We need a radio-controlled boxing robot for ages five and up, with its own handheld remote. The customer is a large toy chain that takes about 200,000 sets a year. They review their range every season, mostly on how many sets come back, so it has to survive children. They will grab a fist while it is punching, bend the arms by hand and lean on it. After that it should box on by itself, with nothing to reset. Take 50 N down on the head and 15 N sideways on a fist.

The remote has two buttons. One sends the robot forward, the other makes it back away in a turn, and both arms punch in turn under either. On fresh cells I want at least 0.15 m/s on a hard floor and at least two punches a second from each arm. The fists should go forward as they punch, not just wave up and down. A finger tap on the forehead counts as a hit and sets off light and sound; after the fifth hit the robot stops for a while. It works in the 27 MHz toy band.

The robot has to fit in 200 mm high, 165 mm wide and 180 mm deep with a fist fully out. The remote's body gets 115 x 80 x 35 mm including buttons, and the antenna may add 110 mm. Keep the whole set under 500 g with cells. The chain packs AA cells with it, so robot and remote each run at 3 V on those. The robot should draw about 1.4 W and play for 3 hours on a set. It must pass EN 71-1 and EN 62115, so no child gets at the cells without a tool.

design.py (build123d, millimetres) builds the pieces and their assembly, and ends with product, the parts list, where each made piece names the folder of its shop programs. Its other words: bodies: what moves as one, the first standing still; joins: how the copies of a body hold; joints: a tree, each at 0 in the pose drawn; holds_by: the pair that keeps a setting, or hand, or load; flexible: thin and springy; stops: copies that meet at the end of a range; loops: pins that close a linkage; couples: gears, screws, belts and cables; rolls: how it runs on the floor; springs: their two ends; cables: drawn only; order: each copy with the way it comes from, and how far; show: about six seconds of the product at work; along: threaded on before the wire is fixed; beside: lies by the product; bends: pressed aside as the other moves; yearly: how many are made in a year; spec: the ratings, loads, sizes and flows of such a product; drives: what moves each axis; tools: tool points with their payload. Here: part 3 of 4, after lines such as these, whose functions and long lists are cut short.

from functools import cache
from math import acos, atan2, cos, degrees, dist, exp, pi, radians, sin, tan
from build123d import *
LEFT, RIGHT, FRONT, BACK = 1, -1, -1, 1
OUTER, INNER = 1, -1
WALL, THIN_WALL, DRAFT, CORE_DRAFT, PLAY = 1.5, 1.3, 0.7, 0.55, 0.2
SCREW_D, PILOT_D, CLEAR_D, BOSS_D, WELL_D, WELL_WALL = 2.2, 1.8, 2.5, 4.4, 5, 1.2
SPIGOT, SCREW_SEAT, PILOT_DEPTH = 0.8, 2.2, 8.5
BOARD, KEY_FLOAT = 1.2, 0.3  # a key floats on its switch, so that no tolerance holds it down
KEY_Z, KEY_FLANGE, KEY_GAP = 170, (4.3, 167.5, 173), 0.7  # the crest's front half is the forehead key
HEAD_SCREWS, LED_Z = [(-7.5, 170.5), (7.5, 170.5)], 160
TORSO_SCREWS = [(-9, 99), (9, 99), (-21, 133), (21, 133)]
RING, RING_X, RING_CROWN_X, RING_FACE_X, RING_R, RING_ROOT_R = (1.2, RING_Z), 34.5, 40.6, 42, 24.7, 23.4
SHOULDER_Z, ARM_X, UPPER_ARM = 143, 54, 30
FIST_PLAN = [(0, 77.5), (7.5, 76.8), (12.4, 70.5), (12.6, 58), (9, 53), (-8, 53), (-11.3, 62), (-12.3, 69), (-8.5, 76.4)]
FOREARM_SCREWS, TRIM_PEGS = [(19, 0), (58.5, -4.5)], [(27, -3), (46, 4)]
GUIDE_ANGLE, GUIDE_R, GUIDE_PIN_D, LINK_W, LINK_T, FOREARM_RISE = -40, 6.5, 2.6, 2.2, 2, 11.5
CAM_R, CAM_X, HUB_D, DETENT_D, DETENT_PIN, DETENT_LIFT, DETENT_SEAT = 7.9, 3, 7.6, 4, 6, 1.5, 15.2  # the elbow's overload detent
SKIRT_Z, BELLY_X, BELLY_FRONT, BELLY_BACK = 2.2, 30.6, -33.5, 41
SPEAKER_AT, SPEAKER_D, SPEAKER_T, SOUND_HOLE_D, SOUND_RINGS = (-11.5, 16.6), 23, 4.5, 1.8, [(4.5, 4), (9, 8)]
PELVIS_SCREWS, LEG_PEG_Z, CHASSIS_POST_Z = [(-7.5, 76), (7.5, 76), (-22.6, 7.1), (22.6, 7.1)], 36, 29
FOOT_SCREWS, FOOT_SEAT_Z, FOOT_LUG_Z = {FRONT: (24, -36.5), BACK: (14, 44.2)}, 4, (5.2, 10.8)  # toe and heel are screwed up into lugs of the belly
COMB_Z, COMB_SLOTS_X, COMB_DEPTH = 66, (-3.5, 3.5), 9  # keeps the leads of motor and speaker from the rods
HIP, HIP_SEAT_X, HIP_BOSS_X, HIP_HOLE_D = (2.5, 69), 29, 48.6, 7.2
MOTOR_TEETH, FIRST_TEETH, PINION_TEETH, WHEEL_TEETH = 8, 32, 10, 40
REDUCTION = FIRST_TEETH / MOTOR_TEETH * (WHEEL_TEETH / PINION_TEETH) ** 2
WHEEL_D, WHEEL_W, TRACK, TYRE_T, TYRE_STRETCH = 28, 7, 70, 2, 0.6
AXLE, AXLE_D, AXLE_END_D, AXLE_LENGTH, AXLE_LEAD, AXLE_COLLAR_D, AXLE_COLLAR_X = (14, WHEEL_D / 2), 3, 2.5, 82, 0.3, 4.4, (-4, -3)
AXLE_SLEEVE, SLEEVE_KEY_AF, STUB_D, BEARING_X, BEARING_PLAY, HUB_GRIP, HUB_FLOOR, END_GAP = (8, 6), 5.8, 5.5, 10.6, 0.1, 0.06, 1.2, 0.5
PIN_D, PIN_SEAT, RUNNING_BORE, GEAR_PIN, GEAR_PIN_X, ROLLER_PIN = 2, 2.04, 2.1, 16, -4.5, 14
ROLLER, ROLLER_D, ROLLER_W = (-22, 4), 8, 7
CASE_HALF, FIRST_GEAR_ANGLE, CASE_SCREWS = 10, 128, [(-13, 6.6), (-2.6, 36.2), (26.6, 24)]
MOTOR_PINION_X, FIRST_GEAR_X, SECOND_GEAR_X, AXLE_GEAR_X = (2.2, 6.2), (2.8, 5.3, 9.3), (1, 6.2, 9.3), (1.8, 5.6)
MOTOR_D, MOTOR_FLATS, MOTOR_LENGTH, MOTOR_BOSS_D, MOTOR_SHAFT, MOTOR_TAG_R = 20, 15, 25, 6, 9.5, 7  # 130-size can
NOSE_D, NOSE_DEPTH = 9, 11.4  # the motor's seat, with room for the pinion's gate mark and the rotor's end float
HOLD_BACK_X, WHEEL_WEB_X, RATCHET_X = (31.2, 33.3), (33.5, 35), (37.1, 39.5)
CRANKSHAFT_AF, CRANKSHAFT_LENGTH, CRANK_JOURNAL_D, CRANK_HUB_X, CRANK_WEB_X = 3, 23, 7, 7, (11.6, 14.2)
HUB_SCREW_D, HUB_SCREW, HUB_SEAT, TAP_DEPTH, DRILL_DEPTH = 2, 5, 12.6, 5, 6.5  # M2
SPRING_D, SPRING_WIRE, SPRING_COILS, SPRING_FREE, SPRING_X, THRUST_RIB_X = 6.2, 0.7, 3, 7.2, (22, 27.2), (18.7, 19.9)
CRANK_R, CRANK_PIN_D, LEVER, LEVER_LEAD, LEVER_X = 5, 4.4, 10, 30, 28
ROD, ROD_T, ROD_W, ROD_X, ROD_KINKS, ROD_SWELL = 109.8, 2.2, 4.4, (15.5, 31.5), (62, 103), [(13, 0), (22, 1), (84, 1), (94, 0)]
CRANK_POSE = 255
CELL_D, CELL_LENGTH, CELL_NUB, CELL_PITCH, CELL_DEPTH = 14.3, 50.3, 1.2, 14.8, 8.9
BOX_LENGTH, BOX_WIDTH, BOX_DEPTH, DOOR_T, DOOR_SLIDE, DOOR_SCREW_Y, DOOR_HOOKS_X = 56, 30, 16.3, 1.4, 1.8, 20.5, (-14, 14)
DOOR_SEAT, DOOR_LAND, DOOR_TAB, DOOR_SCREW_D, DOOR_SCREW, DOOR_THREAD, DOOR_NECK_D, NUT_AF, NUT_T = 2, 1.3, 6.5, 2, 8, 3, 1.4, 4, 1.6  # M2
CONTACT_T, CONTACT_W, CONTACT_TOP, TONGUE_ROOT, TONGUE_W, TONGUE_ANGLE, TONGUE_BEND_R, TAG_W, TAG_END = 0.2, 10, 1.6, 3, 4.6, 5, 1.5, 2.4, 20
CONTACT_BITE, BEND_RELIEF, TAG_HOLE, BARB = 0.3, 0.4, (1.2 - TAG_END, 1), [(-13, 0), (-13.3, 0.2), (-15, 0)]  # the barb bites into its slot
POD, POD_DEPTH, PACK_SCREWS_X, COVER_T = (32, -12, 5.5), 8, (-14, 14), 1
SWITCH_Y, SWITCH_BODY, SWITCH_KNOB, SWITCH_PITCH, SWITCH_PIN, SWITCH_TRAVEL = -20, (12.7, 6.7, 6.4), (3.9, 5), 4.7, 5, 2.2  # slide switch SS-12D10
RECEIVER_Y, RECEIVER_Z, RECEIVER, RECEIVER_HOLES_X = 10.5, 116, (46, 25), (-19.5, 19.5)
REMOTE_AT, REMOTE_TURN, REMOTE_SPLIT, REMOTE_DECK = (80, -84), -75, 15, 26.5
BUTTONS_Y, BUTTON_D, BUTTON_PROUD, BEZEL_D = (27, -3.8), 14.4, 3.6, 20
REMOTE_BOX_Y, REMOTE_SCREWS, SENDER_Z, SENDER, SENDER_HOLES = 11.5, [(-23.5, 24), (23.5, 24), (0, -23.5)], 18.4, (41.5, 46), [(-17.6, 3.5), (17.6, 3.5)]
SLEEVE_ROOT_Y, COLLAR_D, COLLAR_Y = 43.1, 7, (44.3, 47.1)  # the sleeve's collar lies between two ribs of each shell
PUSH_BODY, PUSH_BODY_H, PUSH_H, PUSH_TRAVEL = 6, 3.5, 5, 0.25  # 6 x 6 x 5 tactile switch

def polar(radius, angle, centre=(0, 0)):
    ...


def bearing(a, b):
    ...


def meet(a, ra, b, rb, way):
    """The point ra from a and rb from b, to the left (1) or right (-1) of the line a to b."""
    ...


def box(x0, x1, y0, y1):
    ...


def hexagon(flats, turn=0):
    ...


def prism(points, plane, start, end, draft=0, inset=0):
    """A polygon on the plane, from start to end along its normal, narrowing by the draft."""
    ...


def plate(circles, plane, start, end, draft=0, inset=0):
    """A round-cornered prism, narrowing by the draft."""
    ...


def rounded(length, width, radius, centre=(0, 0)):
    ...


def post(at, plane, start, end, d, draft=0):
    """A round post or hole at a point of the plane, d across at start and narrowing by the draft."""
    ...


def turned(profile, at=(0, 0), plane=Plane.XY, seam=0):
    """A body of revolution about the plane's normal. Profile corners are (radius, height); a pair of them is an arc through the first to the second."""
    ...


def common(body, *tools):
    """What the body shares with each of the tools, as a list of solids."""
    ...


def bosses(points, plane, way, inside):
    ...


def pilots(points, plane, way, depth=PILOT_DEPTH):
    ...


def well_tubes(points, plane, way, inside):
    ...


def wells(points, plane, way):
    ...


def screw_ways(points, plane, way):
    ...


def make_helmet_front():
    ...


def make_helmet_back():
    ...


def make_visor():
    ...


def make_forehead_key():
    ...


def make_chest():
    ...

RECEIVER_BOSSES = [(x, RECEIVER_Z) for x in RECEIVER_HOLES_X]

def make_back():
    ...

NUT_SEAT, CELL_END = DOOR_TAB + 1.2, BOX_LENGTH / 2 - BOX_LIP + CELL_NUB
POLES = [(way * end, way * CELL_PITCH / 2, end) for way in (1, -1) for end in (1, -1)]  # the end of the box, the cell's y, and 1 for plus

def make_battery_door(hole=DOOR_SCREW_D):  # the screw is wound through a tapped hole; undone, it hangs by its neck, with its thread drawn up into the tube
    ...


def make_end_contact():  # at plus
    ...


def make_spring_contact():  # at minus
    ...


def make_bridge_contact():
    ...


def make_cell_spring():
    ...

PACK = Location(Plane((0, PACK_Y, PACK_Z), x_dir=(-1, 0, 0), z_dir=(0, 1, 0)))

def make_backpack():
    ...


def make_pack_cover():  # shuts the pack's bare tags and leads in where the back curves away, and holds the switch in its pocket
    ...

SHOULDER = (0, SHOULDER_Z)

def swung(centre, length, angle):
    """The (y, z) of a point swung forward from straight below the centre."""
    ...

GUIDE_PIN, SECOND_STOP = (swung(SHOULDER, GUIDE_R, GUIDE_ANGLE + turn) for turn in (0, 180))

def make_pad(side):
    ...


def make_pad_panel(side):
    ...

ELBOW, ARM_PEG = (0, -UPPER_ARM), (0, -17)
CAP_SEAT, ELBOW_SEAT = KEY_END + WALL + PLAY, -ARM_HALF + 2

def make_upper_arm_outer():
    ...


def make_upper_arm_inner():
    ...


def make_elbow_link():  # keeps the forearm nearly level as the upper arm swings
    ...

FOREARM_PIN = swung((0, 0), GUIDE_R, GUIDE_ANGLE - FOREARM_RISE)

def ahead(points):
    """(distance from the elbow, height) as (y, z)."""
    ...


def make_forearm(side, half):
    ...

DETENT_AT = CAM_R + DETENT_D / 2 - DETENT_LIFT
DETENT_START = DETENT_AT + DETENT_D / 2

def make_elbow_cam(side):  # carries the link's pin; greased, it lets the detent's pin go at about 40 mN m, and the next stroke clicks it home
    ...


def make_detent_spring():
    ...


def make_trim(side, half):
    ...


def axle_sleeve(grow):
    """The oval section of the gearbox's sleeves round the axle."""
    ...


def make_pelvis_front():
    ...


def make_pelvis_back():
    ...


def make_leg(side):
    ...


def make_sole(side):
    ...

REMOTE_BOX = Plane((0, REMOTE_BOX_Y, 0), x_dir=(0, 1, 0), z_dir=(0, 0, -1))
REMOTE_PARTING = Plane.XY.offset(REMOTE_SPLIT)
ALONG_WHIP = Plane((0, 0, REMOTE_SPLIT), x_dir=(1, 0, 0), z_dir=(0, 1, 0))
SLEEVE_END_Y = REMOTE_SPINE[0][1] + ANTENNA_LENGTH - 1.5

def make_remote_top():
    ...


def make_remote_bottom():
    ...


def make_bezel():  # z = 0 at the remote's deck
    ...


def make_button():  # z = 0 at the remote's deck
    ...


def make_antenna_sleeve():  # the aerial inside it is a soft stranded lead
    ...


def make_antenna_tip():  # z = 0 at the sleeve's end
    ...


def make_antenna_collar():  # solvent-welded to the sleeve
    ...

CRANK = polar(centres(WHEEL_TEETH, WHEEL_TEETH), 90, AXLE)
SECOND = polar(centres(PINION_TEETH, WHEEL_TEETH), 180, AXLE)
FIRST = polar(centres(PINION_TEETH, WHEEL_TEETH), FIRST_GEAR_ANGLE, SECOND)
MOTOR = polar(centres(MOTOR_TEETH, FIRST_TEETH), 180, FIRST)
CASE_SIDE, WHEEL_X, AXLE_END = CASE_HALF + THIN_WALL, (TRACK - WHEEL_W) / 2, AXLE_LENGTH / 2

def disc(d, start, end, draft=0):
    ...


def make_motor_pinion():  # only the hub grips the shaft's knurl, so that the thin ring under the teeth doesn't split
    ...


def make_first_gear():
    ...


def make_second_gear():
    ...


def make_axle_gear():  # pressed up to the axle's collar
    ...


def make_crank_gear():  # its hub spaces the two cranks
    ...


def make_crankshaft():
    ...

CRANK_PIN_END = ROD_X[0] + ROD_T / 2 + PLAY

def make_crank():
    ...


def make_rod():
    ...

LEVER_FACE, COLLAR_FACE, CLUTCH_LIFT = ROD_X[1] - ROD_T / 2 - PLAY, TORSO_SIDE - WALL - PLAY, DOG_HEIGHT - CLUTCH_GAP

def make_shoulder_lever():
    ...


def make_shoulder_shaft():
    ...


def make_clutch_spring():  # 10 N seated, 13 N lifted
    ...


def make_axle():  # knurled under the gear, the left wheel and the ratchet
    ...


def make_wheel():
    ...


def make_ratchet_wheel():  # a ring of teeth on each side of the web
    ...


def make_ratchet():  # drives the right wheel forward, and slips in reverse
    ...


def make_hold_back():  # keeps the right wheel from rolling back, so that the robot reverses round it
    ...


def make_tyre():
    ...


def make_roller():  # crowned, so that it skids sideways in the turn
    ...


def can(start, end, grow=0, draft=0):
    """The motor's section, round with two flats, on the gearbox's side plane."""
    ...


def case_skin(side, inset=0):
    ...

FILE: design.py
def case_room(side):
    rooms = [case_skin(side, THIN_WALL), prism(box(-28, ROLLER[0] + 4.6, 0, 8.8), Plane.YZ, -side, side * (ROLLER_W / 2 + 0.3), DRAFT)]
    return rooms + [can(3, -MOTOR_LENGTH - 0.1, 0.37, CORE_DRAFT)] * (side == RIGHT)


def case_bores(side):
    """Bearings of the axle and of the crank, both in the wall; the seat of the roller's pin; the core of the post."""
    bores = [(AXLE, BEARING_X, AXLE_D + BEARING_PLAY), (CRANK, CASE_SIDE, CRANK_JOURNAL_D + PLAY), (ROLLER, ROLLER_PIN / 2 + 0.1, PIN_SEAT)]
    return [post(at, Plane.YZ, side * end, 0, d, -CORE_DRAFT) for at, end, d in bores] + [post((0, CHASSIS_POST_Z), Plane.YZ, side * 9.5, side * 22, 3.4, 3)]


def sleeve_bore(side):
    return post(AXLE, Plane.YZ, side * BEARING_X, side * AXLE_END, AXLE_D + BEARING_PLAY, -CORE_DRAFT)

def case_half(side):
    """What both halves share: the tray, and the bearings of crank, axle, gear pins and roller."""
    along = lambda at, start, end, d, draft=0: post(at, Plane.YZ, side * start, side * end, d, draft)
    thrust = {FIRST: FIRST_GEAR_X[2] + PLAY, SECOND: FIRST_GEAR_X[2] + PLAY} if side == LEFT else {FIRST: PLAY - FIRST_GEAR_X[0], SECOND: PLAY - SECOND_GEAR_X[0]}
    pin_end = GEAR_PIN_X + GEAR_PIN if side == LEFT else -GEAR_PIN_X
    sleeve_end, axle_stop = (WHEEL_X - END_GAP, AXLE_GEAR_X[1] + PLAY) if side == LEFT else (HOLD_BACK_X[0], PLAY - AXLE_COLLAR_X[0])
    with BuildPart() as half:
        add(case_skin(side))
        add(case_room(side), mode=Mode.SUBTRACT)
        add([along(CRANK, CASE_HALF + 0.5, CRANK_HUB_X + 1, CRANK_JOURNAL_D + 2.8, DRAFT), plate(axle_sleeve(0.2), Plane.YZ, side * (CASE_HALF + 0.5), side * sleeve_end, CORE_DRAFT),
             along((0, CHASSIS_POST_Z), CASE_HALF + 0.5, BELLY_X - THIN_WALL - 0.1, 6.4, 3), along((0, CHASSIS_POST_Z), 25, BELLY_X - 0.1, 3)])
        add(common(case_skin(side, THIN_WALL / 2), along(ROLLER, ROLLER_W / 2 + 0.3, CASE_SIDE, 5.2, -DRAFT)))
        add([along(at, end, CASE_HALF + 0.5, 4, -CORE_DRAFT) for at, end in thrust.items()])
        boss = along(AXLE, axle_stop, CASE_HALF + 0.5, 6, -CORE_DRAFT)  # the two bosses set the axle's end float; the left one makes room for the second gear
        add(common(boss, prism(box(AXLE[0], 30, 0, 30), Plane.YZ, 12, 0, CORE_DRAFT)) if side == LEFT else boss)
        if side == LEFT:
            add([along(at, CASE_HALF + 0.5, pin_end + 1.2, 4.4) for at in thrust])
        add([*case_bores(side), sleeve_bore(side), *(along(at, pin_end + 0.05, -5, PIN_SEAT, -CORE_DRAFT) for at in thrust)], mode=Mode.SUBTRACT)
    return half.part


def nose_bore():
    return post(MOTOR, Plane.YZ, 0, NOSE_DEPTH, MOTOR_BOSS_D + 0.06, CORE_DRAFT)


@cache
def make_gearbox_left():
    nose = post(MOTOR, Plane.YZ, 0, CASE_HALF + 0.5, NOSE_D, -CORE_DRAFT) - post(FIRST, Plane.YZ, -1, 12, 18, CORE_DRAFT)
    cap = post(MOTOR, Plane.YZ, CASE_HALF + 0.5, NOSE_DEPTH + THIN_WALL, NOSE_D, DRAFT)
    with BuildPart() as case:
        add(case_half(LEFT))
        add([nose, cap, *well_tubes(CASE_SCREWS, Plane.YZ, 1, case_skin(LEFT, THIN_WALL / 2))])
        add([nose_bore(), *wells(CASE_SCREWS, Plane.YZ, 1)], mode=Mode.SUBTRACT)
        add(screw_ways(CASE_SCREWS, Plane.YZ, 1), mode=Mode.SUBTRACT)
    return case.part


@cache
def make_gearbox_right():
    with BuildPart() as case:
        add(case_half(RIGHT))
        add(bosses(CASE_SCREWS, Plane.YZ, -1, case_skin(RIGHT, THIN_WALL / 2)))
        add([on_axis(AXLE, 0, RIGHT) * part for part in (prism(hexagon(SLEEVE_KEY_AF), Plane.XY, HOLD_BACK_X[0], WHEEL_WEB_X[0] - 0.1, CORE_DRAFT), disc(STUB_D + 0.03, HOLD_BACK_X[1], RATCHET_X[0] - END_GAP, CORE_DRAFT))])
        add(sleeve_bore(RIGHT), mode=Mode.SUBTRACT)
        add([*pilots(CASE_SCREWS, Plane.YZ, -1), can(3, -MOTOR_LENGTH - 0.1, 0.37, CORE_DRAFT), plate(rounded(10.4, 18.4, 4, MOTOR), Plane.YZ, -MOTOR_LENGTH, -30, -DRAFT)], mode=Mode.SUBTRACT)
    return case.part


# Boards

HEAD_BOARD, HEAD_BOARD_Z, LED_PITCH, PLUG_PITCH, BOARD_CORNER, SENDER_CORNER = (21, 18), 165.5, 2.54, 1.25, 2, 9
SOCKETS, HEAD_SOCKET, PLUG_H, AERIAL_PAD = {"motor": (-6.3, -9.8), "supply": (0.8, -9.8), "speaker": (7.4, -9.5)}, (0, 9.6), 5.7, (-20.5, 9.5)
POWER_PITCH, POWER_BODY, POWER_PLUG_H = 2, (5.9, 4.5, 6), 8  # JST PH, 2 A, for supply and motor
HEAD_PADS, SENDER_PADS, WHIP_PAD = [(x, -6.8) for x in (-7.3, -4.4, 4.4, 7.3)], [(-11, 20), (11, 20)], (-3.5, 20.5)


def circuit_board(size, holes, corner):
    with BuildPart() as board:
        with BuildSketch():
            RectangleRounded(*size, corner)
            for at, d in holes:
                with Locations(at):
                    Circle(d / 2, mode=Mode.SUBTRACT)
        extrude(amount=BOARD)
    return board.part


@cache
def make_receiver_board():
    return circuit_board(RECEIVER, [((x, 0), CLEAR_D) for x in RECEIVER_HOLES_X], BOARD_CORNER)


@cache
def make_head_board():
    return circuit_board(HEAD_BOARD, [((x, z - HEAD_BOARD_Z), CLEAR_D) for x, z in HEAD_SCREWS] + [((way * LED_PITCH / 2, LED_Z - HEAD_BOARD_Z), 0.9) for way in (1, -1)], BOARD_CORNER)


@cache
def make_sender_board():
    return circuit_board(SENDER, [((x, y - REMOTE_BOX_Y), CLEAR_D) for x, y in SENDER_HOLES], SENDER_CORNER)


# Bought parts


def cross_recess():
    return [Rot(0, 0, turn) * prism([(-1.3, 2), (-0.4, 0.7), (0.4, 0.7), (1.3, 2)], Plane.XZ, -0.25, 0.25) for turn in (0, 90)]


@cache
def make_screw(length, flange=0):
    head = [(flange / 2, 0), (flange / 2, 0.5), (2.1, 0.5)] if flange else [(2.1, 0)]
    with BuildPart() as screw:
        add(turned([(0, -length), (0.2, -length), (SCREW_D / 2, 1.76 - length), (SCREW_D / 2, 0), *head, (2.1, 1.05), ((1.87, 1.53), (1.4, 1.83)), (0, 1.83)]))
        add(cross_recess(), mode=Mode.SUBTRACT)
    return screw.part


@cache
def make_hub_screw():  # with a locking patch
    r = HUB_SCREW_D / 2
    with BuildPart() as screw:
        add(turned([(0, -HUB_SCREW), (r - 0.25, -HUB_SCREW), (r, 0.25 - HUB_SCREW), (r, 0), (2, 0), (2, 0.7), ((1.75, 1.25), (1.2, 1.6)), (0, 1.6)]))
        add(cross_recess(), mode=Mode.SUBTRACT)
    return screw.part


@cache
def make_door_screw():
    r, neck, start = DOOR_SCREW_D / 2, DOOR_NECK_D / 2, DOOR_THREAD - DOOR_SCREW
    with BuildPart() as screw:
        add(turned([(0, -DOOR_SCREW), (r - 0.25, -DOOR_SCREW), (r, 0.25 - DOOR_SCREW), (r, start), (neck, start), (neck, 0), (2, 0), (2, 0.7), ((1.75, 1.25), (1.2, 1.6)), (0, 1.6)]))
        add(cross_recess(), mode=Mode.SUBTRACT)
    return screw.part


@cache
def make_door_nut():
    with BuildPart() as nut:
        with BuildSketch():
            RegularPolygon(NUT_AF / 2, 6, major_radius=False)
            Circle(DOOR_SCREW_D / 2, mode=Mode.SUBTRACT)
        extrude(amount=NUT_T)
    return nut.part


@cache
def make_pin(length, d=PIN_D):
    with BuildPart() as pin:
        add(disc(d, 0, length))
        chamfer(pin.edges().filter_by(GeomType.CIRCLE), 0.2)
    return pin.part


@cache
def make_motor():
    with BuildPart() as motor:
        add(common(disc(MOTOR_D, -MOTOR_LENGTH, 0), prism(box(-MOTOR_FLATS / 2, MOTOR_FLATS / 2, -11, 11), Plane.XY, -30, 1)))
        add([disc(MOTOR_BOSS_D, 0, 1.6), disc(10, -MOTOR_LENGTH, -MOTOR_LENGTH - 2)])
        add([prism(box(-1, 1, way * MOTOR_TAG_R - 0.15, way * MOTOR_TAG_R + 0.15), Plane.XY, -MOTOR_LENGTH, -MOTOR_LENGTH - 2.5) for way in (1, -1)])
        add([disc(PIN_D + 0.06, -26, 2), disc(13, -19, -3)], mode=Mode.SUBTRACT)
    return motor.part


@cache
def make_rotor():
    with BuildPart() as rotor:
        add([disc(PIN_D, -25.9, MOTOR_SHAFT), disc(12.4, -18.9, -3.1)])
    return rotor.part


@cache
def make_motor_capacitor():  # in the motor's frame, with a leg on each tag
    level = -MOTOR_LENGTH - 2.3
    with BuildPart() as capacitor:
        add(post((-7.6, 0), Plane.XY, level - 0.8, level + 0.8, 4))
        for way in (1, -1):
            with BuildLine() as leg:
                FilletPolyline((-7.6, way, level), (-4.5, way * MOTOR_TAG_R, level), (-1, way * MOTOR_TAG_R, level), radius=1.5)
            with BuildSketch(Plane(leg.wire() @ 0, z_dir=leg.wire() % 0)):
                Circle(0.2)
            sweep(path=leg.wire())
    return capacitor.part


@cache
def make_cell():
    r, end = CELL_D / 2, CELL_LENGTH - CELL_NUB
    with BuildPart() as cell:
        add(turned([(0, 0), (r - 0.4, 0), (r, 0.5), (r, end - 0.5), (r - 0.4, end), (2.55, end), (2.55, CELL_LENGTH), (0, CELL_LENGTH)]))
    return cell.part


@cache
def make_speaker():
    r = SPEAKER_D / 2
    with BuildPart() as speaker:
        add(turned([(0, 1.4), (4, 1.6), (r - 1.2, 0.6), (r - 1.2, 0), (r, 0), (r, 2.4), (7, 3), (6.5, SPEAKER_T), (0, SPEAKER_T)]))
    return speaker.part


@cache
def make_led():
    with BuildPart() as led:
        add(turned([(0, 0), (1.9, 0), (1.9, 1), (1.5, 1), (1.5, 3.7), (polar(1.5, 45, (0, 3.7)), (0, 5.2))]))
        add([prism(box(way * LED_PITCH / 2 - 0.25, way * LED_PITCH / 2 + 0.25, -0.25, 0.25), Plane.XY, -4, 0) for way in (1, -1)])
    return led.part


@cache
def make_push_switch():
    with BuildPart() as switch:
        Box(PUSH_BODY, PUSH_BODY, PUSH_BODY_H, align=(Align.CENTER, Align.CENTER, Align.MIN))
        add([disc(3.6, 2, 4), disc(4.6, 2 - PUSH_TRAVEL, 3)], mode=Mode.SUBTRACT)
    return switch.part


@cache
def make_push_plunger():
    with BuildPart() as plunger:
        add([disc(3.5, 2, PUSH_H), disc(4.5, 2, 3)])
    return plunger.part


@cache
def make_slide_switch():  # z = 0 at its top face
    (length, width, height), knob = SWITCH_BODY, SWITCH_KNOB[0] / 2
    with BuildPart() as switch:
        Box(length, width, height, align=(Align.CENTER, Align.CENTER, Align.MAX))
        add([prism(box(x - 0.4, x + 0.4, -0.6, 0.6), Plane.XY, -height - SWITCH_PIN, -height) for x in (-SWITCH_PITCH, 0, SWITCH_PITCH)])
        add([prism(box(-half - SWITCH_TRAVEL / 2, half + SWITCH_TRAVEL / 2, -half - 0.05, half + 0.05), Plane.XY, -3.05, top) for half, top in ((knob, 1), (knob + 0.6, -0.5))], mode=Mode.SUBTRACT)
    return switch.part


@cache
def make_slider():
    knob = SWITCH_KNOB[0] / 2
    with BuildPart() as slider:
        add([prism(box(-half, half, -half, half), Plane.XY, -3, top) for half, top in ((knob, SWITCH_KNOB[1]), (knob + 0.6, -0.55))])
    return slider.part


def connector_width(ways):
    return (ways - 1) * PLUG_PITCH + 3


@cache
def make_socket(ways):  # 1.25 mm pitch, upright, keyed by its slot
    half = connector_width(ways) / 2
    with BuildPart() as socket:
        add(prism(box(-half, half, -1.6, 1.6), Plane.XY, 0, 4.2))
        add([prism(box(0.5 - half, half - 0.5, -1.1, 1.1), Plane.XY, 1.2, 5), prism(box(-0.5, 0.5, 1, 2), Plane.XY, 1.2, 5)], mode=Mode.SUBTRACT)
    return socket.part


@cache
def make_plug(ways):
    half = connector_width(ways) / 2 - 0.5
    with BuildPart() as plug:
        add([prism(box(-half, half, -1.1, 1.1), Plane.XY, 1.2, PLUG_H, inset=-0.02), prism(box(-0.5, 0.5, 1, 1.5), Plane.XY, 1.2, PLUG_H)])
    return plug.part


@cache
def make_power_socket():  # upright, keyed by its slot
    length, width, height = POWER_BODY
    with BuildPart() as socket:
        Box(length, width, height, align=(Align.CENTER, Align.CENTER, Align.MIN))
        add([prism(box(0.5 - length / 2, length / 2 - 0.5, 0.5 - width / 2, width / 2 - 0.5), Plane.XY, 1.2, height), prism(box(-0.5, 0.5, 1, width), Plane.XY, 1.2, height)], mode=Mode.SUBTRACT)
    return socket.part


@cache
def make_power_plug():
    length, width, _ = POWER_BODY
    with BuildPart() as plug:
        add(prism(box(0.5 - length / 2, length / 2 - 0.5, 0.5 - width / 2, width / 2 - 0.5), Plane.XY, 1.2, POWER_PLUG_H, inset=-0.02))
        add(prism(box(-0.5, 0.5, 1, width / 2 - 0.1), Plane.XY, 1.2, POWER_PLUG_H))
    return plug.part




def arm_pose(crank_angle):
    """Crank pin, lever pin, the upper arm's swing, the elbow, the forearm's pin and the forearm's rise."""
    crank_pin = polar(CRANK_R, crank_angle, CRANK)
    lever_pin = meet(SHOULDER, LEVER, crank_pin, ROD, -1)
    swing = (-90 - bearing(SHOULDER, lever_pin)) % 360 - LEVER_LEAD
    elbow = swung(SHOULDER, UPPER_ARM, swing)
    pin = meet(elbow, GUIDE_R, GUIDE_PIN, UPPER_ARM, -1)
    return dict(crank_pin=crank_pin, lever_pin=lever_pin, swing=swing, elbow=elbow, pin=pin, rise=bearing((0, 0), FOREARM_PIN) - bearing(elbow, pin))


def meshed(at, count, angle, other, other_count):
    """The angle at which the other gear meshes with this one."""
    line = bearing(at, other)
    return line + 180 + 180 / other_count - (angle - line) * count / other_count


CRANK_ANGLE = {LEFT: CRANK_POSE, RIGHT: CRANK_POSE - 180}
POSE = {side: arm_pose(angle) for side, angle in CRANK_ANGLE.items()}
AXLE_ANGLE = meshed(CRANK, WHEEL_TEETH, CRANK_POSE, AXLE, WHEEL_TEETH)
SECOND_ANGLE = meshed(AXLE, WHEEL_TEETH, AXLE_ANGLE, SECOND, PINION_TEETH)
FIRST_ANGLE = meshed(SECOND, WHEEL_TEETH, SECOND_ANGLE, FIRST, PINION_TEETH)
MOTOR_ANGLE = meshed(FIRST, FIRST_TEETH, FIRST_ANGLE, MOTOR, MOTOR_TEETH)


def on_axis(at, angle=0, side=LEFT, x=0):
    return Location(Plane.YZ) * Pos(*at, x) * Rot(0, 0, angle) * Rot(0 if side == LEFT else 180, 0, 0)


def lever_at(side):
    return on_axis(SHOULDER, bearing(SHOULDER, POSE[side]["lever_pin"]), side)


def upper_arm_at(side):
    return Pos(side * ARM_X, *SHOULDER) * Rot(-POSE[side]["swing"], 0, 0) * Rot(0, 0, 0 if side == LEFT else 180)


def forearm_at(side):
    return Pos(side * ARM_X, *POSE[side]["elbow"]) * Rot(-POSE[side]["rise"], 0, 0)


def seated(points, plane, level, way, frame=Location()):
    """Places of screws whose heads bear at a level of the plane and look along way."""
    return [frame * Location(plane) * Pos(*p, level) * Rot(0 if way > 0 else 180, 0, 0) for p in points]


SIDES = (LEFT, RIGHT)
REMOTE = Pos(*REMOTE_AT) * Rot(0, 0, REMOTE_TURN)
BOXES = [PACK, REMOTE * Location(REMOTE_BOX)]
HEAD_FRONT = Location(Plane.XZ)
RECEIVER_FACE = HEAD_FRONT * Pos(0, RECEIVER_Z, BOARD - RECEIVER_Y)
SOCKET_PLACES = {name: RECEIVER_FACE * Pos(*at) * (Pos(0, 0, -BOARD) * Rot(0, 180, 0) if name == "supply" else Location()) for name, at in SOCKETS.items()}
HEAD_SOCKET_PLACE = RECEIVER_FACE * Pos(*HEAD_SOCKET)
PUSH_SWITCHES = [HEAD_FRONT * Pos(0, KEY_Z, BOARD), *(REMOTE * Pos(0, y, SENDER_Z + BOARD) for y in BUTTONS_Y)]
POWER_SWITCH = PACK * Pos(0, SWITCH_Y, -THIN_WALL)
SCREWS = {
    "Screw": {
        "gearbox": seated(CASE_SCREWS, Plane.YZ, SCREW_SEAT, 1),
        "pelvis": seated(PELVIS_SCREWS, Plane.XZ, -SCREW_SEAT, -1),
        "torso": seated(TORSO_SCREWS, Plane.XZ, -SCREW_SEAT, -1),
        **{("hip", s): seated([HIP], Plane.YZ, s * (HIP_SEAT_X + WALL), s) for s in SIDES},
        **{("shoulder", s): seated([(0, 0)], Plane.YZ, CAP_SEAT, 1, upper_arm_at(s)) for s in SIDES},
        **{("forearm", s): seated(ahead(FOREARM_SCREWS), Plane.YZ, -s * SCREW_SEAT, -s, forearm_at(s)) for s in SIDES},
        "remote": seated(REMOTE_SCREWS, REMOTE_PARTING, -SCREW_SEAT, -1, REMOTE),
    },
    "Long screw": {
        "head": seated(HEAD_SCREWS, Plane.XZ, -SCREW_SEAT, -1),
        **{("elbow", s): seated([ELBOW], Plane.YZ, ELBOW_SEAT, -1, upper_arm_at(s)) for s in SIDES},
    },
    "Short screw": {
        "receiver": seated(RECEIVER_BOSSES, Plane.XZ, BOARD - RECEIVER_Y, 1),
        "pack": seated([(x, 0) for x in PACK_SCREWS_X], Plane.XY, -BOX_DEPTH, 1, PACK),
        **{("foot", s): seated([(s * x, y) for x, y in FOOT_SCREWS.values()], Plane.XY, FOOT_SEAT_Z, -1) for s in SIDES},
        "sender": seated(SENDER_HOLES, Plane.XY, SENDER_Z + BOARD, 1, REMOTE),
    },
}


def places(kind):
    return [place for group in SCREWS[kind].values() for place in group]


def contact_at(frame, way, y):
    return frame * Location(Plane((way * BOX_LENGTH / 2, y, 0), x_dir=(0, -way, 0), z_dir=(-way, 0, 0)))


if __name__ == "__main__":
    assembly = Compound(children=[
        make_pelvis_front(),  # Pelvis front-1
        make_pelvis_back(),  # Pelvis back-1
        make_leg(LEFT),  # Left leg-1
        make_leg(RIGHT),  # Right leg-1
        make_sole(LEFT),  # Left sole-1
        make_sole(RIGHT),  # Right sole-1
        make_chest(),  # Chest-1
        make_back(),  # Back-1
        PACK * make_backpack(),  # Backpack-1
        PACK * make_pack_cover(),  # Pack cover-1
        make_pad(LEFT),  # Left pad-1
        make_pad(RIGHT),  # Right pad-1
        make_pad_panel(LEFT),  # Left pad panel-1
        make_pad_panel(RIGHT),  # Right pad panel-1
        make_helmet_front(),  # Helmet front-1
        make_helmet_back(),  # Helmet back-1
        make_visor(),  # Visor-1
        make_forehead_key(),  # Forehead key-1
        *[upper_arm_at(s) * make_upper_arm_outer() for s in SIDES],  # Upper arm outer
        *[upper_arm_at(s) * make_upper_arm_inner() for s in SIDES],  # Upper arm inner
        *[on_axis(GUIDE_PIN, bearing(GUIDE_PIN, POSE[s]["pin"]), x=s * ARM_X) * make_elbow_link() for s in SIDES],  # Elbow link
        forearm_at(LEFT) * make_elbow_cam(LEFT),  # Left elbow cam-1
        forearm_at(RIGHT) * make_elbow_cam(RIGHT),  # Right elbow cam-1
        *[forearm_at(s) * on_axis((-DETENT_AT, 0), x=-DETENT_PIN / 2) * make_pin(DETENT_PIN, DETENT_D) for s in SIDES],  # Detent pin
        *[forearm_at(s) * Pos(0, -DETENT_START, 0) * Rot(90, 0, 0) * make_detent_spring() for s in SIDES],  # Detent spring
        forearm_at(LEFT) * make_forearm(LEFT, OUTER),  # Left forearm outer-1
        forearm_at(LEFT) * make_forearm(LEFT, INNER),  # Left forearm inner-1
        forearm_at(RIGHT) * make_forearm(RIGHT, OUTER),  # Right forearm outer-1
        forearm_at(RIGHT) * make_forearm(RIGHT, INNER),  # Right forearm inner-1
        forearm_at(LEFT) * make_trim(LEFT, OUTER),  # Left trim outer-1
        forearm_at(LEFT) * make_trim(LEFT, INNER),  # Left trim inner-1
        forearm_at(RIGHT) * make_trim(RIGHT, OUTER),  # Right trim outer-1
        forearm_at(RIGHT) * make_trim(RIGHT, INNER),  # Right trim inner-1
        make_gearbox_left(),  # Gearbox left-1
        make_gearbox_right(),  # Gearbox right-1
        on_axis(MOTOR) * make_motor(),  # Motor-1
        on_axis(MOTOR) * make_rotor(),  # Motor rotor-1
        on_axis(MOTOR) * make_motor_capacitor(),  # Motor capacitor-1
        on_axis(MOTOR, MOTOR_ANGLE) * make_motor_pinion(),  # Motor pinion-1
        on_axis(FIRST, FIRST_ANGLE) * make_first_gear(),  # First gear-1
        on_axis(SECOND, SECOND_ANGLE) * make_second_gear(),  # Second gear-1
        *[on_axis(at, x=GEAR_PIN_X) * make_pin(GEAR_PIN) for at in (FIRST, SECOND)],  # Gear pin
        on_axis(AXLE) * make_axle(),  # Axle-1
        on_axis(AXLE, AXLE_ANGLE) * make_axle_gear(),  # Axle gear-1
        on_axis(AXLE) * make_wheel(),  # Wheel-1
        on_axis(AXLE, 0, RIGHT) * make_ratchet_wheel(),  # Ratchet wheel-1
        on_axis(AXLE, 0, RIGHT) * make_ratchet(),  # Ratchet-1
        on_axis(AXLE, 0, RIGHT) * make_hold_back(),  # Hold-back-1
        *[on_axis(AXLE, 0, s) * make_tyre() for s in SIDES],  # Tyre
        on_axis(ROLLER) * make_roller(),  # Roller-1
        on_axis(ROLLER, x=-ROLLER_PIN / 2) * make_pin(ROLLER_PIN),  # Roller pin-1
        on_axis(CRANK, CRANK_POSE) * make_crankshaft(),  # Crankshaft-1
        on_axis(CRANK, CRANK_POSE) * make_crank_gear(),  # Crank gear-1
        *[on_axis(CRANK, CRANK_ANGLE[s], s) * make_crank() for s in SIDES],  # Crank
        *[on_axis(CRANK, 0, s, s * HUB_SEAT) * make_hub_screw() for s in SIDES],  # Hub screw
        *[on_axis(POSE[s]["crank_pin"], 0, s, s * CRANK_PIN_END) * make_screw(5, 6.4) for s in SIDES],  # Crank screw
        *[on_axis(POSE[s]["crank_pin"], bearing(POSE[s]["crank_pin"], POSE[s]["lever_pin"]), s) * make_rod() for s in SIDES],  # Rod
        *[lever_at(s) * make_shoulder_lever() for s in SIDES],  # Shoulder lever
        *[lever_at(s) * make_shoulder_shaft() for s in SIDES],  # Shoulder shaft
        *[lever_at(s) * Pos(0, 0, SPRING_X[0]) * make_clutch_spring() for s in SIDES],  # Clutch spring
        *[on_axis(SHOULDER, 0, -s, s * SPRING_X[0]) * make_screw(5, 6.4) for s in SIDES],  # Clutch screw
        HEAD_FRONT * Pos(0, RECEIVER_Z, -RECEIVER_Y) * make_receiver_board(),  # Receiver board-1
        HEAD_FRONT * Pos(0, HEAD_BOARD_Z, 0) * make_head_board(),  # Head board-1
        HEAD_FRONT * Pos(0, LED_Z, BOARD + 1.5) * make_led(),  # LED-1
        HEAD_FRONT * Pos(*SPEAKER_AT, -BELLY_FRONT - THIN_WALL) * Rot(180, 0, 0) * make_speaker(),  # Speaker-1
        *[SOCKET_PLACES[name] * make_power_socket() for name in ("motor", "supply")],  # Power socket
        *[SOCKET_PLACES[name] * make_power_plug() for name in ("motor", "supply")],  # Power plug
        SOCKET_PLACES["speaker"] * make_socket(2),  # Socket-1
        SOCKET_PLACES["speaker"] * make_plug(2),  # Plug-1
        HEAD_SOCKET_PLACE * make_socket(4),  # Head socket-1
        HEAD_SOCKET_PLACE * make_plug(4),  # Head plug-1
        POWER_SWITCH * make_slide_switch(),  # Power switch-1
        POWER_SWITCH * Pos(SWITCH_TRAVEL / 2, 0, 0) * make_slider(),  # Power slider-1
        *[place * make_push_switch() for place in PUSH_SWITCHES],  # Push switch
        *[place * make_push_plunger() for place in PUSH_SWITCHES],  # Push plunger
        *[frame * make_battery_door() for frame in BOXES],  # Battery door
        *[frame * Pos(0, DOOR_SCREW_Y, -DOOR_SEAT) * make_door_screw() for frame in BOXES],  # Door screw
        *[frame * Pos(0, DOOR_SCREW_Y, -NUT_SEAT - NUT_T) * make_door_nut() for frame in BOXES],  # Door nut
        *[contact_at(frame, 1, CELL_PITCH / 2) * make_end_contact() for frame in BOXES],  # End contact
        *[contact_at(frame, 1, -CELL_PITCH / 2) * make_spring_contact() for frame in BOXES],  # Spring contact
        *[contact_at(frame, way, y) * Pos(0, -CELL_DEPTH, CONTACT_T) * make_cell_spring() for frame in BOXES for way, y, pole in POLES if pole < 0],  # Cell spring
        *[contact_at(frame, -1, 0) * make_bridge_contact() for frame in BOXES],  # Bridge contact
        *[frame * Rot(0, 0, turn) * Pos(CELL_END - CELL_LENGTH, CELL_PITCH / 2, -CELL_DEPTH) * Rot(0, 90, 0) * make_cell() for frame in BOXES for turn in (0, 180)],  # Cell
        REMOTE * make_remote_bottom(),  # Remote bottom-1
        REMOTE * make_remote_top(),  # Remote top-1
        REMOTE * Pos(0, REMOTE_BOX_Y, SENDER_Z) * make_sender_board(),  # Sender board-1
        *[REMOTE * Pos(0, y, REMOTE_DECK) * make_bezel() for y in BUTTONS_Y],  # Bezel
        *[REMOTE * Pos(0, y, REMOTE_DECK) * make_button() for y in BUTTONS_Y],  # Button
        REMOTE * Location(ALONG_WHIP) * Pos(0, 0, COLLAR_Y[0]) * make_antenna_collar(),  # Antenna collar-1
        REMOTE * Location(ALONG_WHIP) * Pos(0, 0, SLEEVE_ROOT_Y) * make_antenna_sleeve(),  # Antenna sleeve-1
        REMOTE * Location(ALONG_WHIP) * Pos(0, 0, SLEEVE_END_Y) * make_antenna_tip(),  # Antenna tip-1
        *[place * make_screw(8) for place in places("Screw")],  # Screw
        *[place * make_screw(10) for place in places("Long screw")],  # Long screw
        *[place * make_screw(6) for place in places("Short screw")],  # Short screw
    ])


# The product


def copies(piece, *numbers):
    return [f"{piece}-{n}" for n in numbers]


def screws(group):
    """Names of the screws of one seam."""
    for kind, groups in SCREWS.items():
        names = [f"{kind}-{k + 1}" for k, owner in enumerate(key for key, spots in groups.items() for _ in spots) if owner == group]
        if names:
            return names


def point(frame, *at):
    return [round(v, 2) for v in (frame * Pos(*at)).position]


def wire(colour, *points):
    """A 0.8 mm lead in arcs through points of the frame."""
    spots = [Vector(*p) for p in points]
    steps = [b - a for a, b in zip(spots, spots[1:])]
    ways = [steps[0], *(a / a.length**2 + b / b.length**2 for a, b in zip(steps, steps[1:])), steps[-1]]
    return {"d": 0.8, "finish": f"{colour} plastic", "through": [["frame", list(p), [round(v, 3) for v in way.normalized()]] for p, way in zip(spots, ways)]}


def plugged(socket, pole, *onward, power=False):
    """A lead from one pole of a plug on the receiver, keeping its place in the bundle at the points onward."""
    pitch, top = (POWER_PITCH, POWER_PLUG_H) if power else (PLUG_PITCH, PLUG_H)
    ends = [point(socket, pole * pitch, 0, height) for height in (top, top + 0.3)]
    return ends + [(x + ends[0][0] - socket.position.X, y, z) for x, y, z in onward]


def hinge(name, on, moves, at, x=0, **more):
    return {"name": name, "type": "hinge", "on": on, "moves": moves, "at": [x, *at], "axis": X, **more}


def put(what, way=None, travel=40, **more):
    return {"put": [what] if isinstance(what, str) else what, **({"from": way, "travel": travel} if way else {}), **more}


def folder(name):
    return name.lower().replace(" ", "_").replace("-", "_")


def moulded(name, finish="white plastic", material="ABS", **more):
    return name, {"folder": folder(name), "material": material, "finish": finish, **more}


def door_way(frame):
    return [list(frame.y_axis.direction * (DOOR_SLIDE - 0.1)), list(frame.z_axis.direction * 12)]


X, UP, DOWN, AFT, FORE = [1, 0, 0], [0, 0, 1], [0, 0, -1], [0, 1, 0], [0, -1, 0]
NAME, NUMBER, OUT = {LEFT: "Left", RIGHT: "Right"}, {LEFT: 1, RIGHT: 2}, {LEFT: X, RIGHT: [-1, 0, 0]}
BLUE, GREY, NATURAL, ACETAL, NYLON = "#1447b8 plastic", "#55575a plastic", "#f0ead8 plastic", "acetal (POM)", "PA6-GF30"
MOTOR_UNIT, PUSH_UNIT, SLIDE_UNIT = "brushed DC motor, size 130, 3 V 1 W, knurled shaft", "tactile switch 6 x 6 x 5, 1.6 N", "slide switch SS-12D10, 2 A"
MOTOR_RPM, MOTOR_TORQUE, MOTOR_STALL, TRAIN_EFFICIENCY = 9000, 0.001, 0.0023, 0.7  # the stall torque is what the cells can feed
STROKE = [arm_pose(angle) for angle in range(0, 360, 2)]


def travel_of(side, angle):
    return [round(angle(POSE[side]) - end(map(angle, STROKE)) + margin, 1) for end, margin in ((max, -0.2), (min, 0.2))]


def clutch(side):
    return [f"{piece}-{NUMBER[side]}" for piece in ("Shoulder shaft", "Shoulder lever", "Clutch spring", "Clutch screw")]


def clutch_steps(side):
    shaft, *rest = clutch(side)
    return [{"group": f"{NAME[side]} clutch", "steps": [put(shaft), *(put(copy, OUT[-side]) for copy in rest)]}, put(f"@{NAME[side]} clutch", FORE)]

def arm_steps(side):
    """The arm is built up on its pad, so that the link's eye goes over the pad's pin in plain view before the outer half shuts it in."""
    name, n, out, inward = NAME[side], NUMBER[side], OUT[side], OUT[-side]
    forearm = [put(f"{name} forearm outer-1"), *(put(copy, inward) for copy in (f"{name} elbow cam-1", f"Detent pin-{n}", f"Detent spring-{n}", f"Elbow link-{n}", f"{name} forearm inner-1")),
               put(screws(("forearm", side)), inward), put(f"{name} trim outer-1", out), put(f"{name} trim inner-1", inward)]
    arm = [put(f"{name} pad-1"), *(put(copy, out) for copy in (f"{name} pad panel-1", f"Upper arm inner-{n}", f"@{name} forearm", f"Upper arm outer-{n}")), put(screws(("elbow", side)), inward)]
    return [{"group": f"{name} forearm", "steps": forearm}, {"group": f"{name} arm", "steps": arm}, put(f"@{name} arm", out), put(screws(("shoulder", side)), out)]


def leg_steps(side):
    name = NAME[side]
    return [{"group": f"{name} leg", "steps": [put(f"{name} sole-1"), put(f"{name} leg-1", UP, 90)]}, put(f"@{name} leg", OUT[side], 60),
            put(screws(("hip", side)), OUT[side]), put(screws(("foot", side)), DOWN)]


SPRUNG = {n: [(f"Bridge contact-{n}", f"Cell spring-{2 * n - 1}", -1), (f"Spring contact-{n}", f"Cell spring-{2 * n}", 1)] for n in (1, 2)}


def contact_groups(n):
    along = BOXES[n - 1].x_axis.direction
    return [{"group": f"sprung {strip}", "steps": [put(strip), put(spring, list(along * -end))]} for strip, spring, end in SPRUNG[n]]


def contact_steps(n):
    out = BOXES[n - 1].z_axis.direction
    return [put(f"End contact-{n}", list(out)), *(put(f"@sprung {strip}", list(out)) for strip, _, _ in SPRUNG[n]), put(f"Door nut-{n}", list(-out))]


def door_steps(n):
    out = list(BOXES[n - 1].z_axis.direction)
    return [put(copies("Cell", 2 * n - 1, 2 * n), out), put(f"Battery door-{n}", path=door_way(BOXES[n - 1])), put(f"Door screw-{n}", out)]


TAG_JOINT = TAG_HOLE[0] + TAG_HOLE[1] / 2  # a lead is soldered into the tag's hole
TAGS = [point(PACK, (BOX_LENGTH - CONTACT_T) / 2, way * CELL_PITCH / 2, TAG_JOINT) for way in (1, -1)]
SWITCH_PINS = [point(POWER_SWITCH, x, 0, 0.3 - SWITCH_BODY[2] - SWITCH_PIN) for x in (SWITCH_PITCH, 0)]
TO_PACK = [(0.8, 20.5, 106.9), (0.8, 21.3, 108.9), (0.7, 21.2, 112), (0, 20.5, 124)]
TO_MOTOR = [(-5.8, -2.4, 103.5), (-3.8, -4.2, 95), (-2.8, -6, 76), (COMB_SLOTS_X[0], -7, COMB_Z), (-10, -9, 54), (-16.5, -9.5, 44)]
TO_SPEAKER = [(6.5, -1, 104.5), (3.5, -3.5, 96), (2.8, -6, 76), (COMB_SLOTS_X[1], -7, COMB_Z), (11, -10, 53), (15, -12, 42), (15.5, -21, 27)]
TO_HEAD = [(0, -0.3, 128.8), (0, 0.5, 140), (0, 3.5, 150)]
MOTOR_TAGS = [(-MOTOR_LENGTH - 2.3, MOTOR[0], MOTOR[1] + way * MOTOR_TAG_R) for way in (1, -1)]
WHIP = [(WHIP_PAD[0], REMOTE_BOX_Y + WHIP_PAD[1], SENDER_Z + BOARD), (-3.8, 35, 22), (-4.5, 39.2, 21), (-5.2, 41.3, 18.4), (-3.7, 41.4, 15.7), (-1.1, 42.3, 15), (0, 44.8, 15), (0, 47, 15), (0, 60, 15), (0, SLEEVE_END_Y - 1, 15)]

product = {
    "name": "Radio-controlled boxing robot",
    "yearly": 200000,
    "pieces": dict([
        *map(moulded, ["Pelvis front", "Pelvis back", "Chest", "Back", "Backpack", "Pack cover", "Helmet front", "Helmet back", "Forehead key", "Upper arm outer", "Upper arm inner",
                       "Battery door", "Remote top", "Remote bottom", "Button"]),
        *(moulded(f"{name} {piece}") for name in NAME.values() for piece in ("leg", "pad", "forearm outer", "forearm inner")),
        *(moulded(f"{name} {piece}", BLUE) for name in NAME.values() for piece in ("pad panel", "trim outer", "trim inner")),
        *(moulded(f"{name} sole", GREY) for name in NAME.values()),
        *(moulded(name, NATURAL, NYLON) for name in ("Gearbox left", "Gearbox right")),  # filled, so that damp doesn't part the gears' centres
        *(moulded(name, NATURAL, ACETAL) for name in ("Motor pinion", "First gear", "Second gear", "Axle gear", "Crank gear", "Crank", "Rod", "Shoulder lever", "Shoulder shaft", "Elbow link", "Wheel", "Ratchet wheel", "Roller")),
        *(moulded(f"{name} elbow cam", NATURAL, ACETAL) for name in NAME.values()),
        *(moulded(name, NATURAL, ACETAL, flexible=True) for name in ("Ratchet", "Hold-back")),  # only their pawls bend
        moulded("Visor", "#303236 plastic", "PC"),
        moulded("Tyre", "black rubber", "TPE"),
        moulded("Bezel", BLUE),
        moulded("Antenna tip", "#a3121c plastic", "PVC"),
        ("Antenna sleeve", {"folder": "antenna_sleeve", "material": "PVC", "finish": "#e8a61c plastic"}),
        moulded("Antenna collar", "#e8a61c plastic", "PVC"),
        ("Axle", {"folder": "axle", "material": "cold-heading steel C10C", "finish": "nickel"}),
        ("Crankshaft", {"folder": "crankshaft", "material": "brass C360", "finish": "brass"}),
        *((name, {"folder": folder(name), "material": "spring steel", "finish": "steel"}) for name in ("Clutch spring", "Detent spring")),
        *((name, {"folder": folder(name), "material": "spring steel", "finish": "nickel", "flexible": True}) for name in ("End contact", "Bridge contact")),
        *((name, {"folder": folder(name), "material": "spring steel", "finish": "nickel"}) for name in ("Spring contact", "Cell spring")),
        *((name, {"folder": folder(name), "material": "FR4", "finish": "green plastic"}) for name in ("Receiver board", "Head board", "Sender board")),
        ("Motor", {"bought": MOTOR_UNIT, "finish": "zinc steel", "material": "steel", "grams": 12}),
        ("Motor rotor", {"bought": MOTOR_UNIT, "finish": "steel", "material": "steel", "grams": 5}),
        ("Motor capacitor", {"bought": "ceramic disc capacitor 100 nF 50 V", "finish": "#c07830 plastic", "grams": 0.1}),
        ("Speaker", {"bought": "mylar speaker 23 mm, 8 ohm 0.5 W", "finish": "black plastic", "material": "ABS", "grams": 4}),
        ("Power switch", {"bought": SLIDE_UNIT, "finish": "nickel", "material": "steel", "grams": 1.3}),
        ("Power slider", {"bought": SLIDE_UNIT, "finish": "black plastic", "material": "PA6", "grams": 0.2}),
        ("Push switch", {"bought": PUSH_UNIT, "finish": "black plastic", "material": "PA6", "grams": 0.2}),
        ("Push plunger", {"bought": PUSH_UNIT, "finish": "black plastic", "material": "PA6", "grams": 0.05}),
        *((name, {"bought": f"PicoBlade {kind}, 1.25 mm, 1 A", "finish": NATURAL, "material": "PA6", "grams": 0.1})
          for name, kind in (("Socket", "2-way header"), ("Plug", "2-way plug"), ("Head socket", "4-way header"), ("Head plug", "4-way plug"))),
        *((name, {"bought": f"JST PH 2-way {kind}, 2 mm, 2 A", "finish": NATURAL, "material": "PA6", "grams": 0.15}) for name, kind in (("Power socket", "header"), ("Power plug", "plug"))),
        ("LED", {"bought": "LED 3", "finish": "red plastic"}),
        ("Cell", {"bought": "CELL AA", "grams": 23}),
        ("Detent pin", {"bought": f"ISO2338 {DETENT_D}x{DETENT_PIN}"}),
        ("Hub screw", {"bought": f"ISO7045 M{HUB_SCREW_D}x{HUB_SCREW}"}),
        ("Gear pin", {"bought": f"ISO2338 {PIN_D}x{GEAR_PIN}"}),
        ("Roller pin", {"bought": f"ISO2338 {PIN_D}x{ROLLER_PIN}"}),
        *((name, {"bought": f"TAPPING {SCREW_D}x{length}"}) for name, length in (("Screw", 8), ("Long screw", 10), ("Short screw", 6))),
        *((name, {"bought": f"washer-head tapping screw {SCREW_D} x 5", "finish": "nickel", "material": "steel", "grams": 0.3,
                  "threads": [{"male": True, "d": SCREW_D, "pitch": -1, "from": [0, 0, 0], "to": [0, 0, -5]}]}) for name in ("Crank screw", "Clutch screw")),
        ("Door screw", {"bought": f"captive pan-head screw M{DOOR_SCREW_D} x {DOOR_SCREW}, necked", "finish": "nickel", "material": "steel", "grams": 0.25,
                        "threads": [{"male": True, "d": DOOR_SCREW_D, "pitch": 0.4, "from": [0, 0, DOOR_THREAD - DOOR_SCREW], "to": [0, 0, -DOOR_SCREW]}]}),
        ("Door nut", {"bought": f"ISO4032 M{DOOR_SCREW_D}"}),
    ]),
    "bodies": {
        "frame": ["Pelvis front-1"],
        "rotor": ["Motor rotor-1", "Motor pinion-1"],
        "first gear": ["First gear-1"],
        "second gear": ["Second gear-1"],
        "axle": ["Axle-1", "Axle gear-1", "Wheel-1", "Tyre-1", "Ratchet-1"],
        "right wheel": ["Ratchet wheel-1", "Tyre-2"],
        "roller": ["Roller-1"],
        "crank": ["Crankshaft-1", "Crank gear-1", *copies("Crank", 1, 2), *copies("Hub screw", 1, 2), *copies("Crank screw", 1, 2)],
        **{f"{name.lower()} {body}": members for s, name in NAME.items() for body, members in {
            "rod": [f"Rod-{NUMBER[s]}"],
            "lever": [f"Shoulder lever-{NUMBER[s]}"],
            "upper arm": [f"{piece}-{NUMBER[s]}" for piece in ("Shoulder shaft", "Clutch spring", "Clutch screw", "Upper arm outer", "Upper arm inner")] + screws(("shoulder", s)) + screws(("elbow", s)),
            "forearm": [f"{name} {piece} {half}-1" for piece in ("forearm", "trim") for half in ("outer", "inner")] + screws(("forearm", s))
                       + [f"{name} elbow cam-1", f"Detent pin-{NUMBER[s]}", f"Detent spring-{NUMBER[s]}"],
            "link": [f"Elbow link-{NUMBER[s]}"]}.items()},
        "forehead key": ["Forehead key-1", "Push plunger-1"],
        "forward button": ["Button-1", "Push plunger-2"],
        "turn button": ["Button-2", "Push plunger-3"],
        "power slider": ["Power slider-1"],
    },
    "joins": [
        ["Motor pinion-1", "Motor rotor-1", "press"],
        *([hub, "Axle-1", "press"] for hub in ("Axle gear-1", "Wheel-1", "Ratchet-1")),
        ["Tyre-1", "Wheel-1", "press"],
        ["Tyre-2", "Ratchet wheel-1", "press"],
        *(join for name in NAME.values() for join in ([f"{name} pad panel-1", f"{name} pad-1", "glue"], [f"{name} sole-1", f"{name} leg-1", "glue"],
                                                      *([f"{name} trim {half}-1", f"{name} forearm {half}-1", "glue"] for half in ("outer", "inner")))),
        ["Visor-1", "Helmet front-1", "glue"],
        ["Speaker-1", "Pelvis front-1", "glue"],
        ["Pack cover-1", "Backpack-1", "glue"],
        ["Door nut-1", "Backpack-1", "press"],
        ["Door nut-2", "Remote bottom-1", "press"],
        *([spring, strip, "solder"] for pairs in SPRUNG.values() for strip, spring, _ in pairs),
        ["Motor capacitor-1", "Motor-1", "solder"],
        *([bezel, "Remote top-1", "glue"] for bezel in copies("Bezel", 1, 2)),
        *([part, "Head board-1", "solder"] for part in ("LED-1", "Push switch-1")),
        *([part, "Sender board-1", "solder"] for part in ("Push switch-2", "Push switch-3")),
        *([part, "Receiver board-1", "solder"] for part in (*copies("Power socket", 1, 2), "Socket-1", "Head socket-1")),
        # The plugs are held by their friction locks, and pull out by hand
        *([f"Power plug-{n}", f"Power socket-{n}", "press"] for n in (1, 2)),
        ["Plug-1", "Socket-1", "press"],
        ["Head plug-1", "Head socket-1", "press"],
        ["Antenna collar-1", "Antenna sleeve-1", "glue"],
        ["Antenna tip-1", "Antenna sleeve-1", "glue"],
    ],
    "joints": [
        hinge("axle", "frame", "axle", AXLE),
        hinge("second gear", "frame", "second gear", SECOND, 5),
        hinge("first gear", "frame", "first gear", FIRST, 5),
        hinge("rotor", "frame", "rotor", MOTOR),
        hinge("right wheel", "frame", "right wheel", AXLE, -TRACK / 2),
        hinge("roller", "frame", "roller", ROLLER),
        hinge("crank", "frame", "crank", CRANK),
        *(joint for s, name in NAME.items() for side in [name.lower()] for joint in (
            hinge(f"{side} rod", "crank", f"{side} rod", POSE[s]["crank_pin"], s * ROD_X[0]),
            hinge(f"{side} shoulder", "frame", f"{side} upper arm", SHOULDER, s * RING_FACE_X, range=travel_of(s, lambda pose: pose["swing"])),
            {"name": f"{side} clutch", "type": "slide", "on": f"{side} upper arm", "moves": f"{side} lever", "at": [s * LEVER_X, *SHOULDER], "axis": OUT[-s], "range": [0, CLUTCH_LIFT]},
            hinge(f"{side} elbow", f"{side} upper arm", f"{side} forearm", POSE[s]["elbow"], s * ARM_X, range=travel_of(s, lambda pose: pose["rise"] - pose["swing"])),
            hinge(f"{side} link", "frame", f"{side} link", GUIDE_PIN, s * ARM_X))),
        {"name": "forehead key", "type": "slide", "on": "frame", "moves": "forehead key", "at": point(PUSH_SWITCHES[0], 0, 0, PUSH_H), "axis": AFT, "range": [0, PUSH_TRAVEL]},
        *({"name": name, "type": "slide", "on": "frame", "moves": name, "at": point(place, 0, 0, PUSH_H), "axis": DOWN, "range": [0, PUSH_TRAVEL]}
          for name, place in zip(("forward button", "turn button"), PUSH_SWITCHES[1:])),
        {"name": "power", "type": "slide", "on": "frame", "moves": "power slider", "at": point(POWER_SWITCH, 0, 0, 0), "axis": X, "range": [0, SWITCH_TRAVEL],
         "holds_by": ["Power slider-1", "Power switch-1"]},
    ],
    "stops": [{"joint": f"{name.lower()} clutch", "at": 0, "between": [f"Shoulder lever-{NUMBER[s]}", f"Shoulder shaft-{NUMBER[s]}"]} for s, name in NAME.items()],
    "springs": [{"copy": f"Clutch spring-{NUMBER[s]}", "from": [f"{name.lower()} upper arm", [s * SPRING_X[0], *SHOULDER]], "to": [f"{name.lower()} lever", [s * SPRING_X[1], *SHOULDER]]} for s, name in NAME.items()],
    # The cranks set the stroke of shoulders and elbows; a forced arm slips its clutch and detent, and meets moulded stops just beyond it.
    "loops": [loop for s, name in NAME.items() for side in [name.lower()] for loop in (
        {"between": [f"{side} rod", f"{side} lever"], "at": [s * ROD_X[1], *POSE[s]["lever_pin"]], "axis": X},
        {"between": [f"{side} link", f"{side} forearm"], "at": [s * ARM_X, *POSE[s]["pin"]], "axis": X})],
    "couples": [
        {"follows": "second gear", "drive": "axle", "ratio": -WHEEL_TEETH / PINION_TEETH, "between": ["Second gear-1", "Axle gear-1"]},
        {"follows": "first gear", "drive": "second gear", "ratio": -WHEEL_TEETH / PINION_TEETH, "between": ["First gear-1", "Second gear-1"]},
        {"follows": "rotor", "drive": "first gear", "ratio": -FIRST_TEETH / MOTOR_TEETH, "between": ["Motor pinion-1", "First gear-1"]},
        {"follows": "crank", "drive": "axle", "ratio": -1, "between": ["Crank gear-1", "Axle gear-1"]},
    ],
    "bends": [[pawl, "Ratchet wheel-1"] for pawl in ("Ratchet-1", "Hold-back-1")],
    "drives": [{"joint": "axle", "by": ["Motor-1", "Motor rotor-1"], "rated": round(MOTOR_TORQUE * REDUCTION * TRAIN_EFFICIENCY, 3),
                "peak": round(MOTOR_STALL * REDUCTION * TRAIN_EFFICIENCY, 3), "speed": round(MOTOR_RPM * 6 / REDUCTION)}],
    "tools": [{"on": f"{name} forearm outer-1", "at": point(forearm_at(s), 0, -FIST_PLAN[0][1], 0), "payload_kg": 0} for s, name in NAME.items()],
    "rolls": {"along": FORE, "wheels": [["axle", "Tyre-1"], ["right wheel", "Tyre-2"], ["roller", "Roller-1"]], "driven_by": "axle"},
    # Robot: one 3 V rail from two AA cells, through the slide switch, the supply plug on the receiver's back and a resettable fuse that holds 0.65 A and trips at 1.3 A.
    #   Motor: 0.45 A running, 1.4 A stalled. MOSFET bridge Q2 to Q5, chokes L3 and L4, motor plug, red and black pair down the waist, a capacitor across its tags.
    #   Speaker: 0.35 A at its peaks. Sound chip U2 and Q6, speaker plug, yellow pair down the waist.
    #   Detector, decoder and sound chip: 2.8 V, 5 mA, behind diode D1 and C16, which bridge the motor's starts.
    #   Visor LED and forehead switch: U2, head plug, four leads up the neck. Aerial: a lead taped round the inside of the back.
    #   Stop: the slide switch cuts the rail; the bridge is off without a signal, and U2 mutes the signal when the fifth life is lost.
    # Remote: 3 V from two AA cells through a 0.1 A resettable fuse, 25 mA while a button is down, red and black leads from the contacts to the sender board, and the aerial up its sleeve.
    # All leads are stranded AWG 28. The supply pair has a loop inside the pack, so that the pack can be held aside and unplugged.
    "cables": [
        wire("red", TAGS[0], (-24.5, 20.6, 123.5), (-21.5, 20.6, 113), (-14, 20.6, 105), (-8, 21.5, 100.5), (-5.2, 24.5, 99.5), SWITCH_PINS[0]),
        wire("red", *plugged(SOCKET_PLACES["supply"], -0.5, *TO_PACK, power=True), (4.8, 20.5, 131), (9, 20.5, 124), (8, 20.5, 111), (4, 20.6, 104.6), (0.6, 22.3, 101.8), SWITCH_PINS[1]),
        wire("black", *plugged(SOCKET_PLACES["supply"], 0.5, *TO_PACK, power=True), (-4.8, 20.5, 131), (-9, 20.5, 124), (-11, 21.3, 113), (-19, 21.4, 108), (-25, 21.3, 109.5), TAGS[1]),
        wire("red", *plugged(SOCKET_PLACES["motor"], -0.5, *TO_MOTOR, power=True), (-19.5, -11.8, 37.8), (-25.5, -13.5, 36.8), (-28.2, -15.5, 34.2), MOTOR_TAGS[0]),
        wire("black", *plugged(SOCKET_PLACES["motor"], 0.5, *TO_MOTOR, power=True), (-18.5, -7, 39), (-25, -5.5, 35), (-28, -7, 28), (-28.2, -11, 20), MOTOR_TAGS[1]),
        *(wire("yellow", *plugged(SOCKET_PLACES["speaker"], pole, *TO_SPEAKER), (10, -27.5 + pole, 17 + 4 * pole), (3, -28.5, 16.6 + 4 * pole), (-2.4, -29.5, 16.6 + 4 * pole)) for pole in (0.5, -0.5)),
        *(wire(colour, *plugged(HEAD_SOCKET_PLACE, k - 1.5, *TO_HEAD), (x * 0.8, 3.8, HEAD_BOARD_Z + z - 3.5), (x, 0.5, HEAD_BOARD_Z + z), (x, 0, HEAD_BOARD_Z + z))
          for k, ((x, z), colour) in enumerate(zip(HEAD_PADS, ("red", "black", "green", "blue")))),
        wire("white", point(RECEIVER_FACE, *AERIAL_PAD, -BOARD), (-19, 13.5, 126), (-12, 15.3, 129.5), (0, 15.3, 131), (11, 15.3, 129.5), (20, 14.5, 124.5), (24.5, 13.5, 117), (21, 14, 110.5),
             (14, 15.3, 109.5), (8, 15.8, 114.5), (-2, 15.8, 116), (-10, 15.8, 114.5)),
        wire("white", *(point(REMOTE, *p) for p in WHIP)),
        *(wire(colour, *(point(REMOTE, *p) for p in ((way * CELL_PITCH / 2, REMOTE_BOX_Y + (BOX_LENGTH - CONTACT_T) / 2, -TAG_JOINT), (x * 0.77, 37.8, 21.3), (x * 0.92, 34.5, 22), (x, REMOTE_BOX_Y + y, SENDER_Z + BOARD))))
          for (x, y), way, colour in zip(SENDER_PADS, (-1, 1), ("black", "red"))),
    ],
    "order": [
        {"group": "motor", "steps": [put(["Motor-1", "Motor rotor-1"]), put("Motor pinion-1", X)]},
        {"group": "axle", "steps": [put("Axle-1"), put("Axle gear-1", X, 50)]},
        {"group": "crankshaft", "steps": [put("Crankshaft-1"), put("Crank gear-1", X)]},
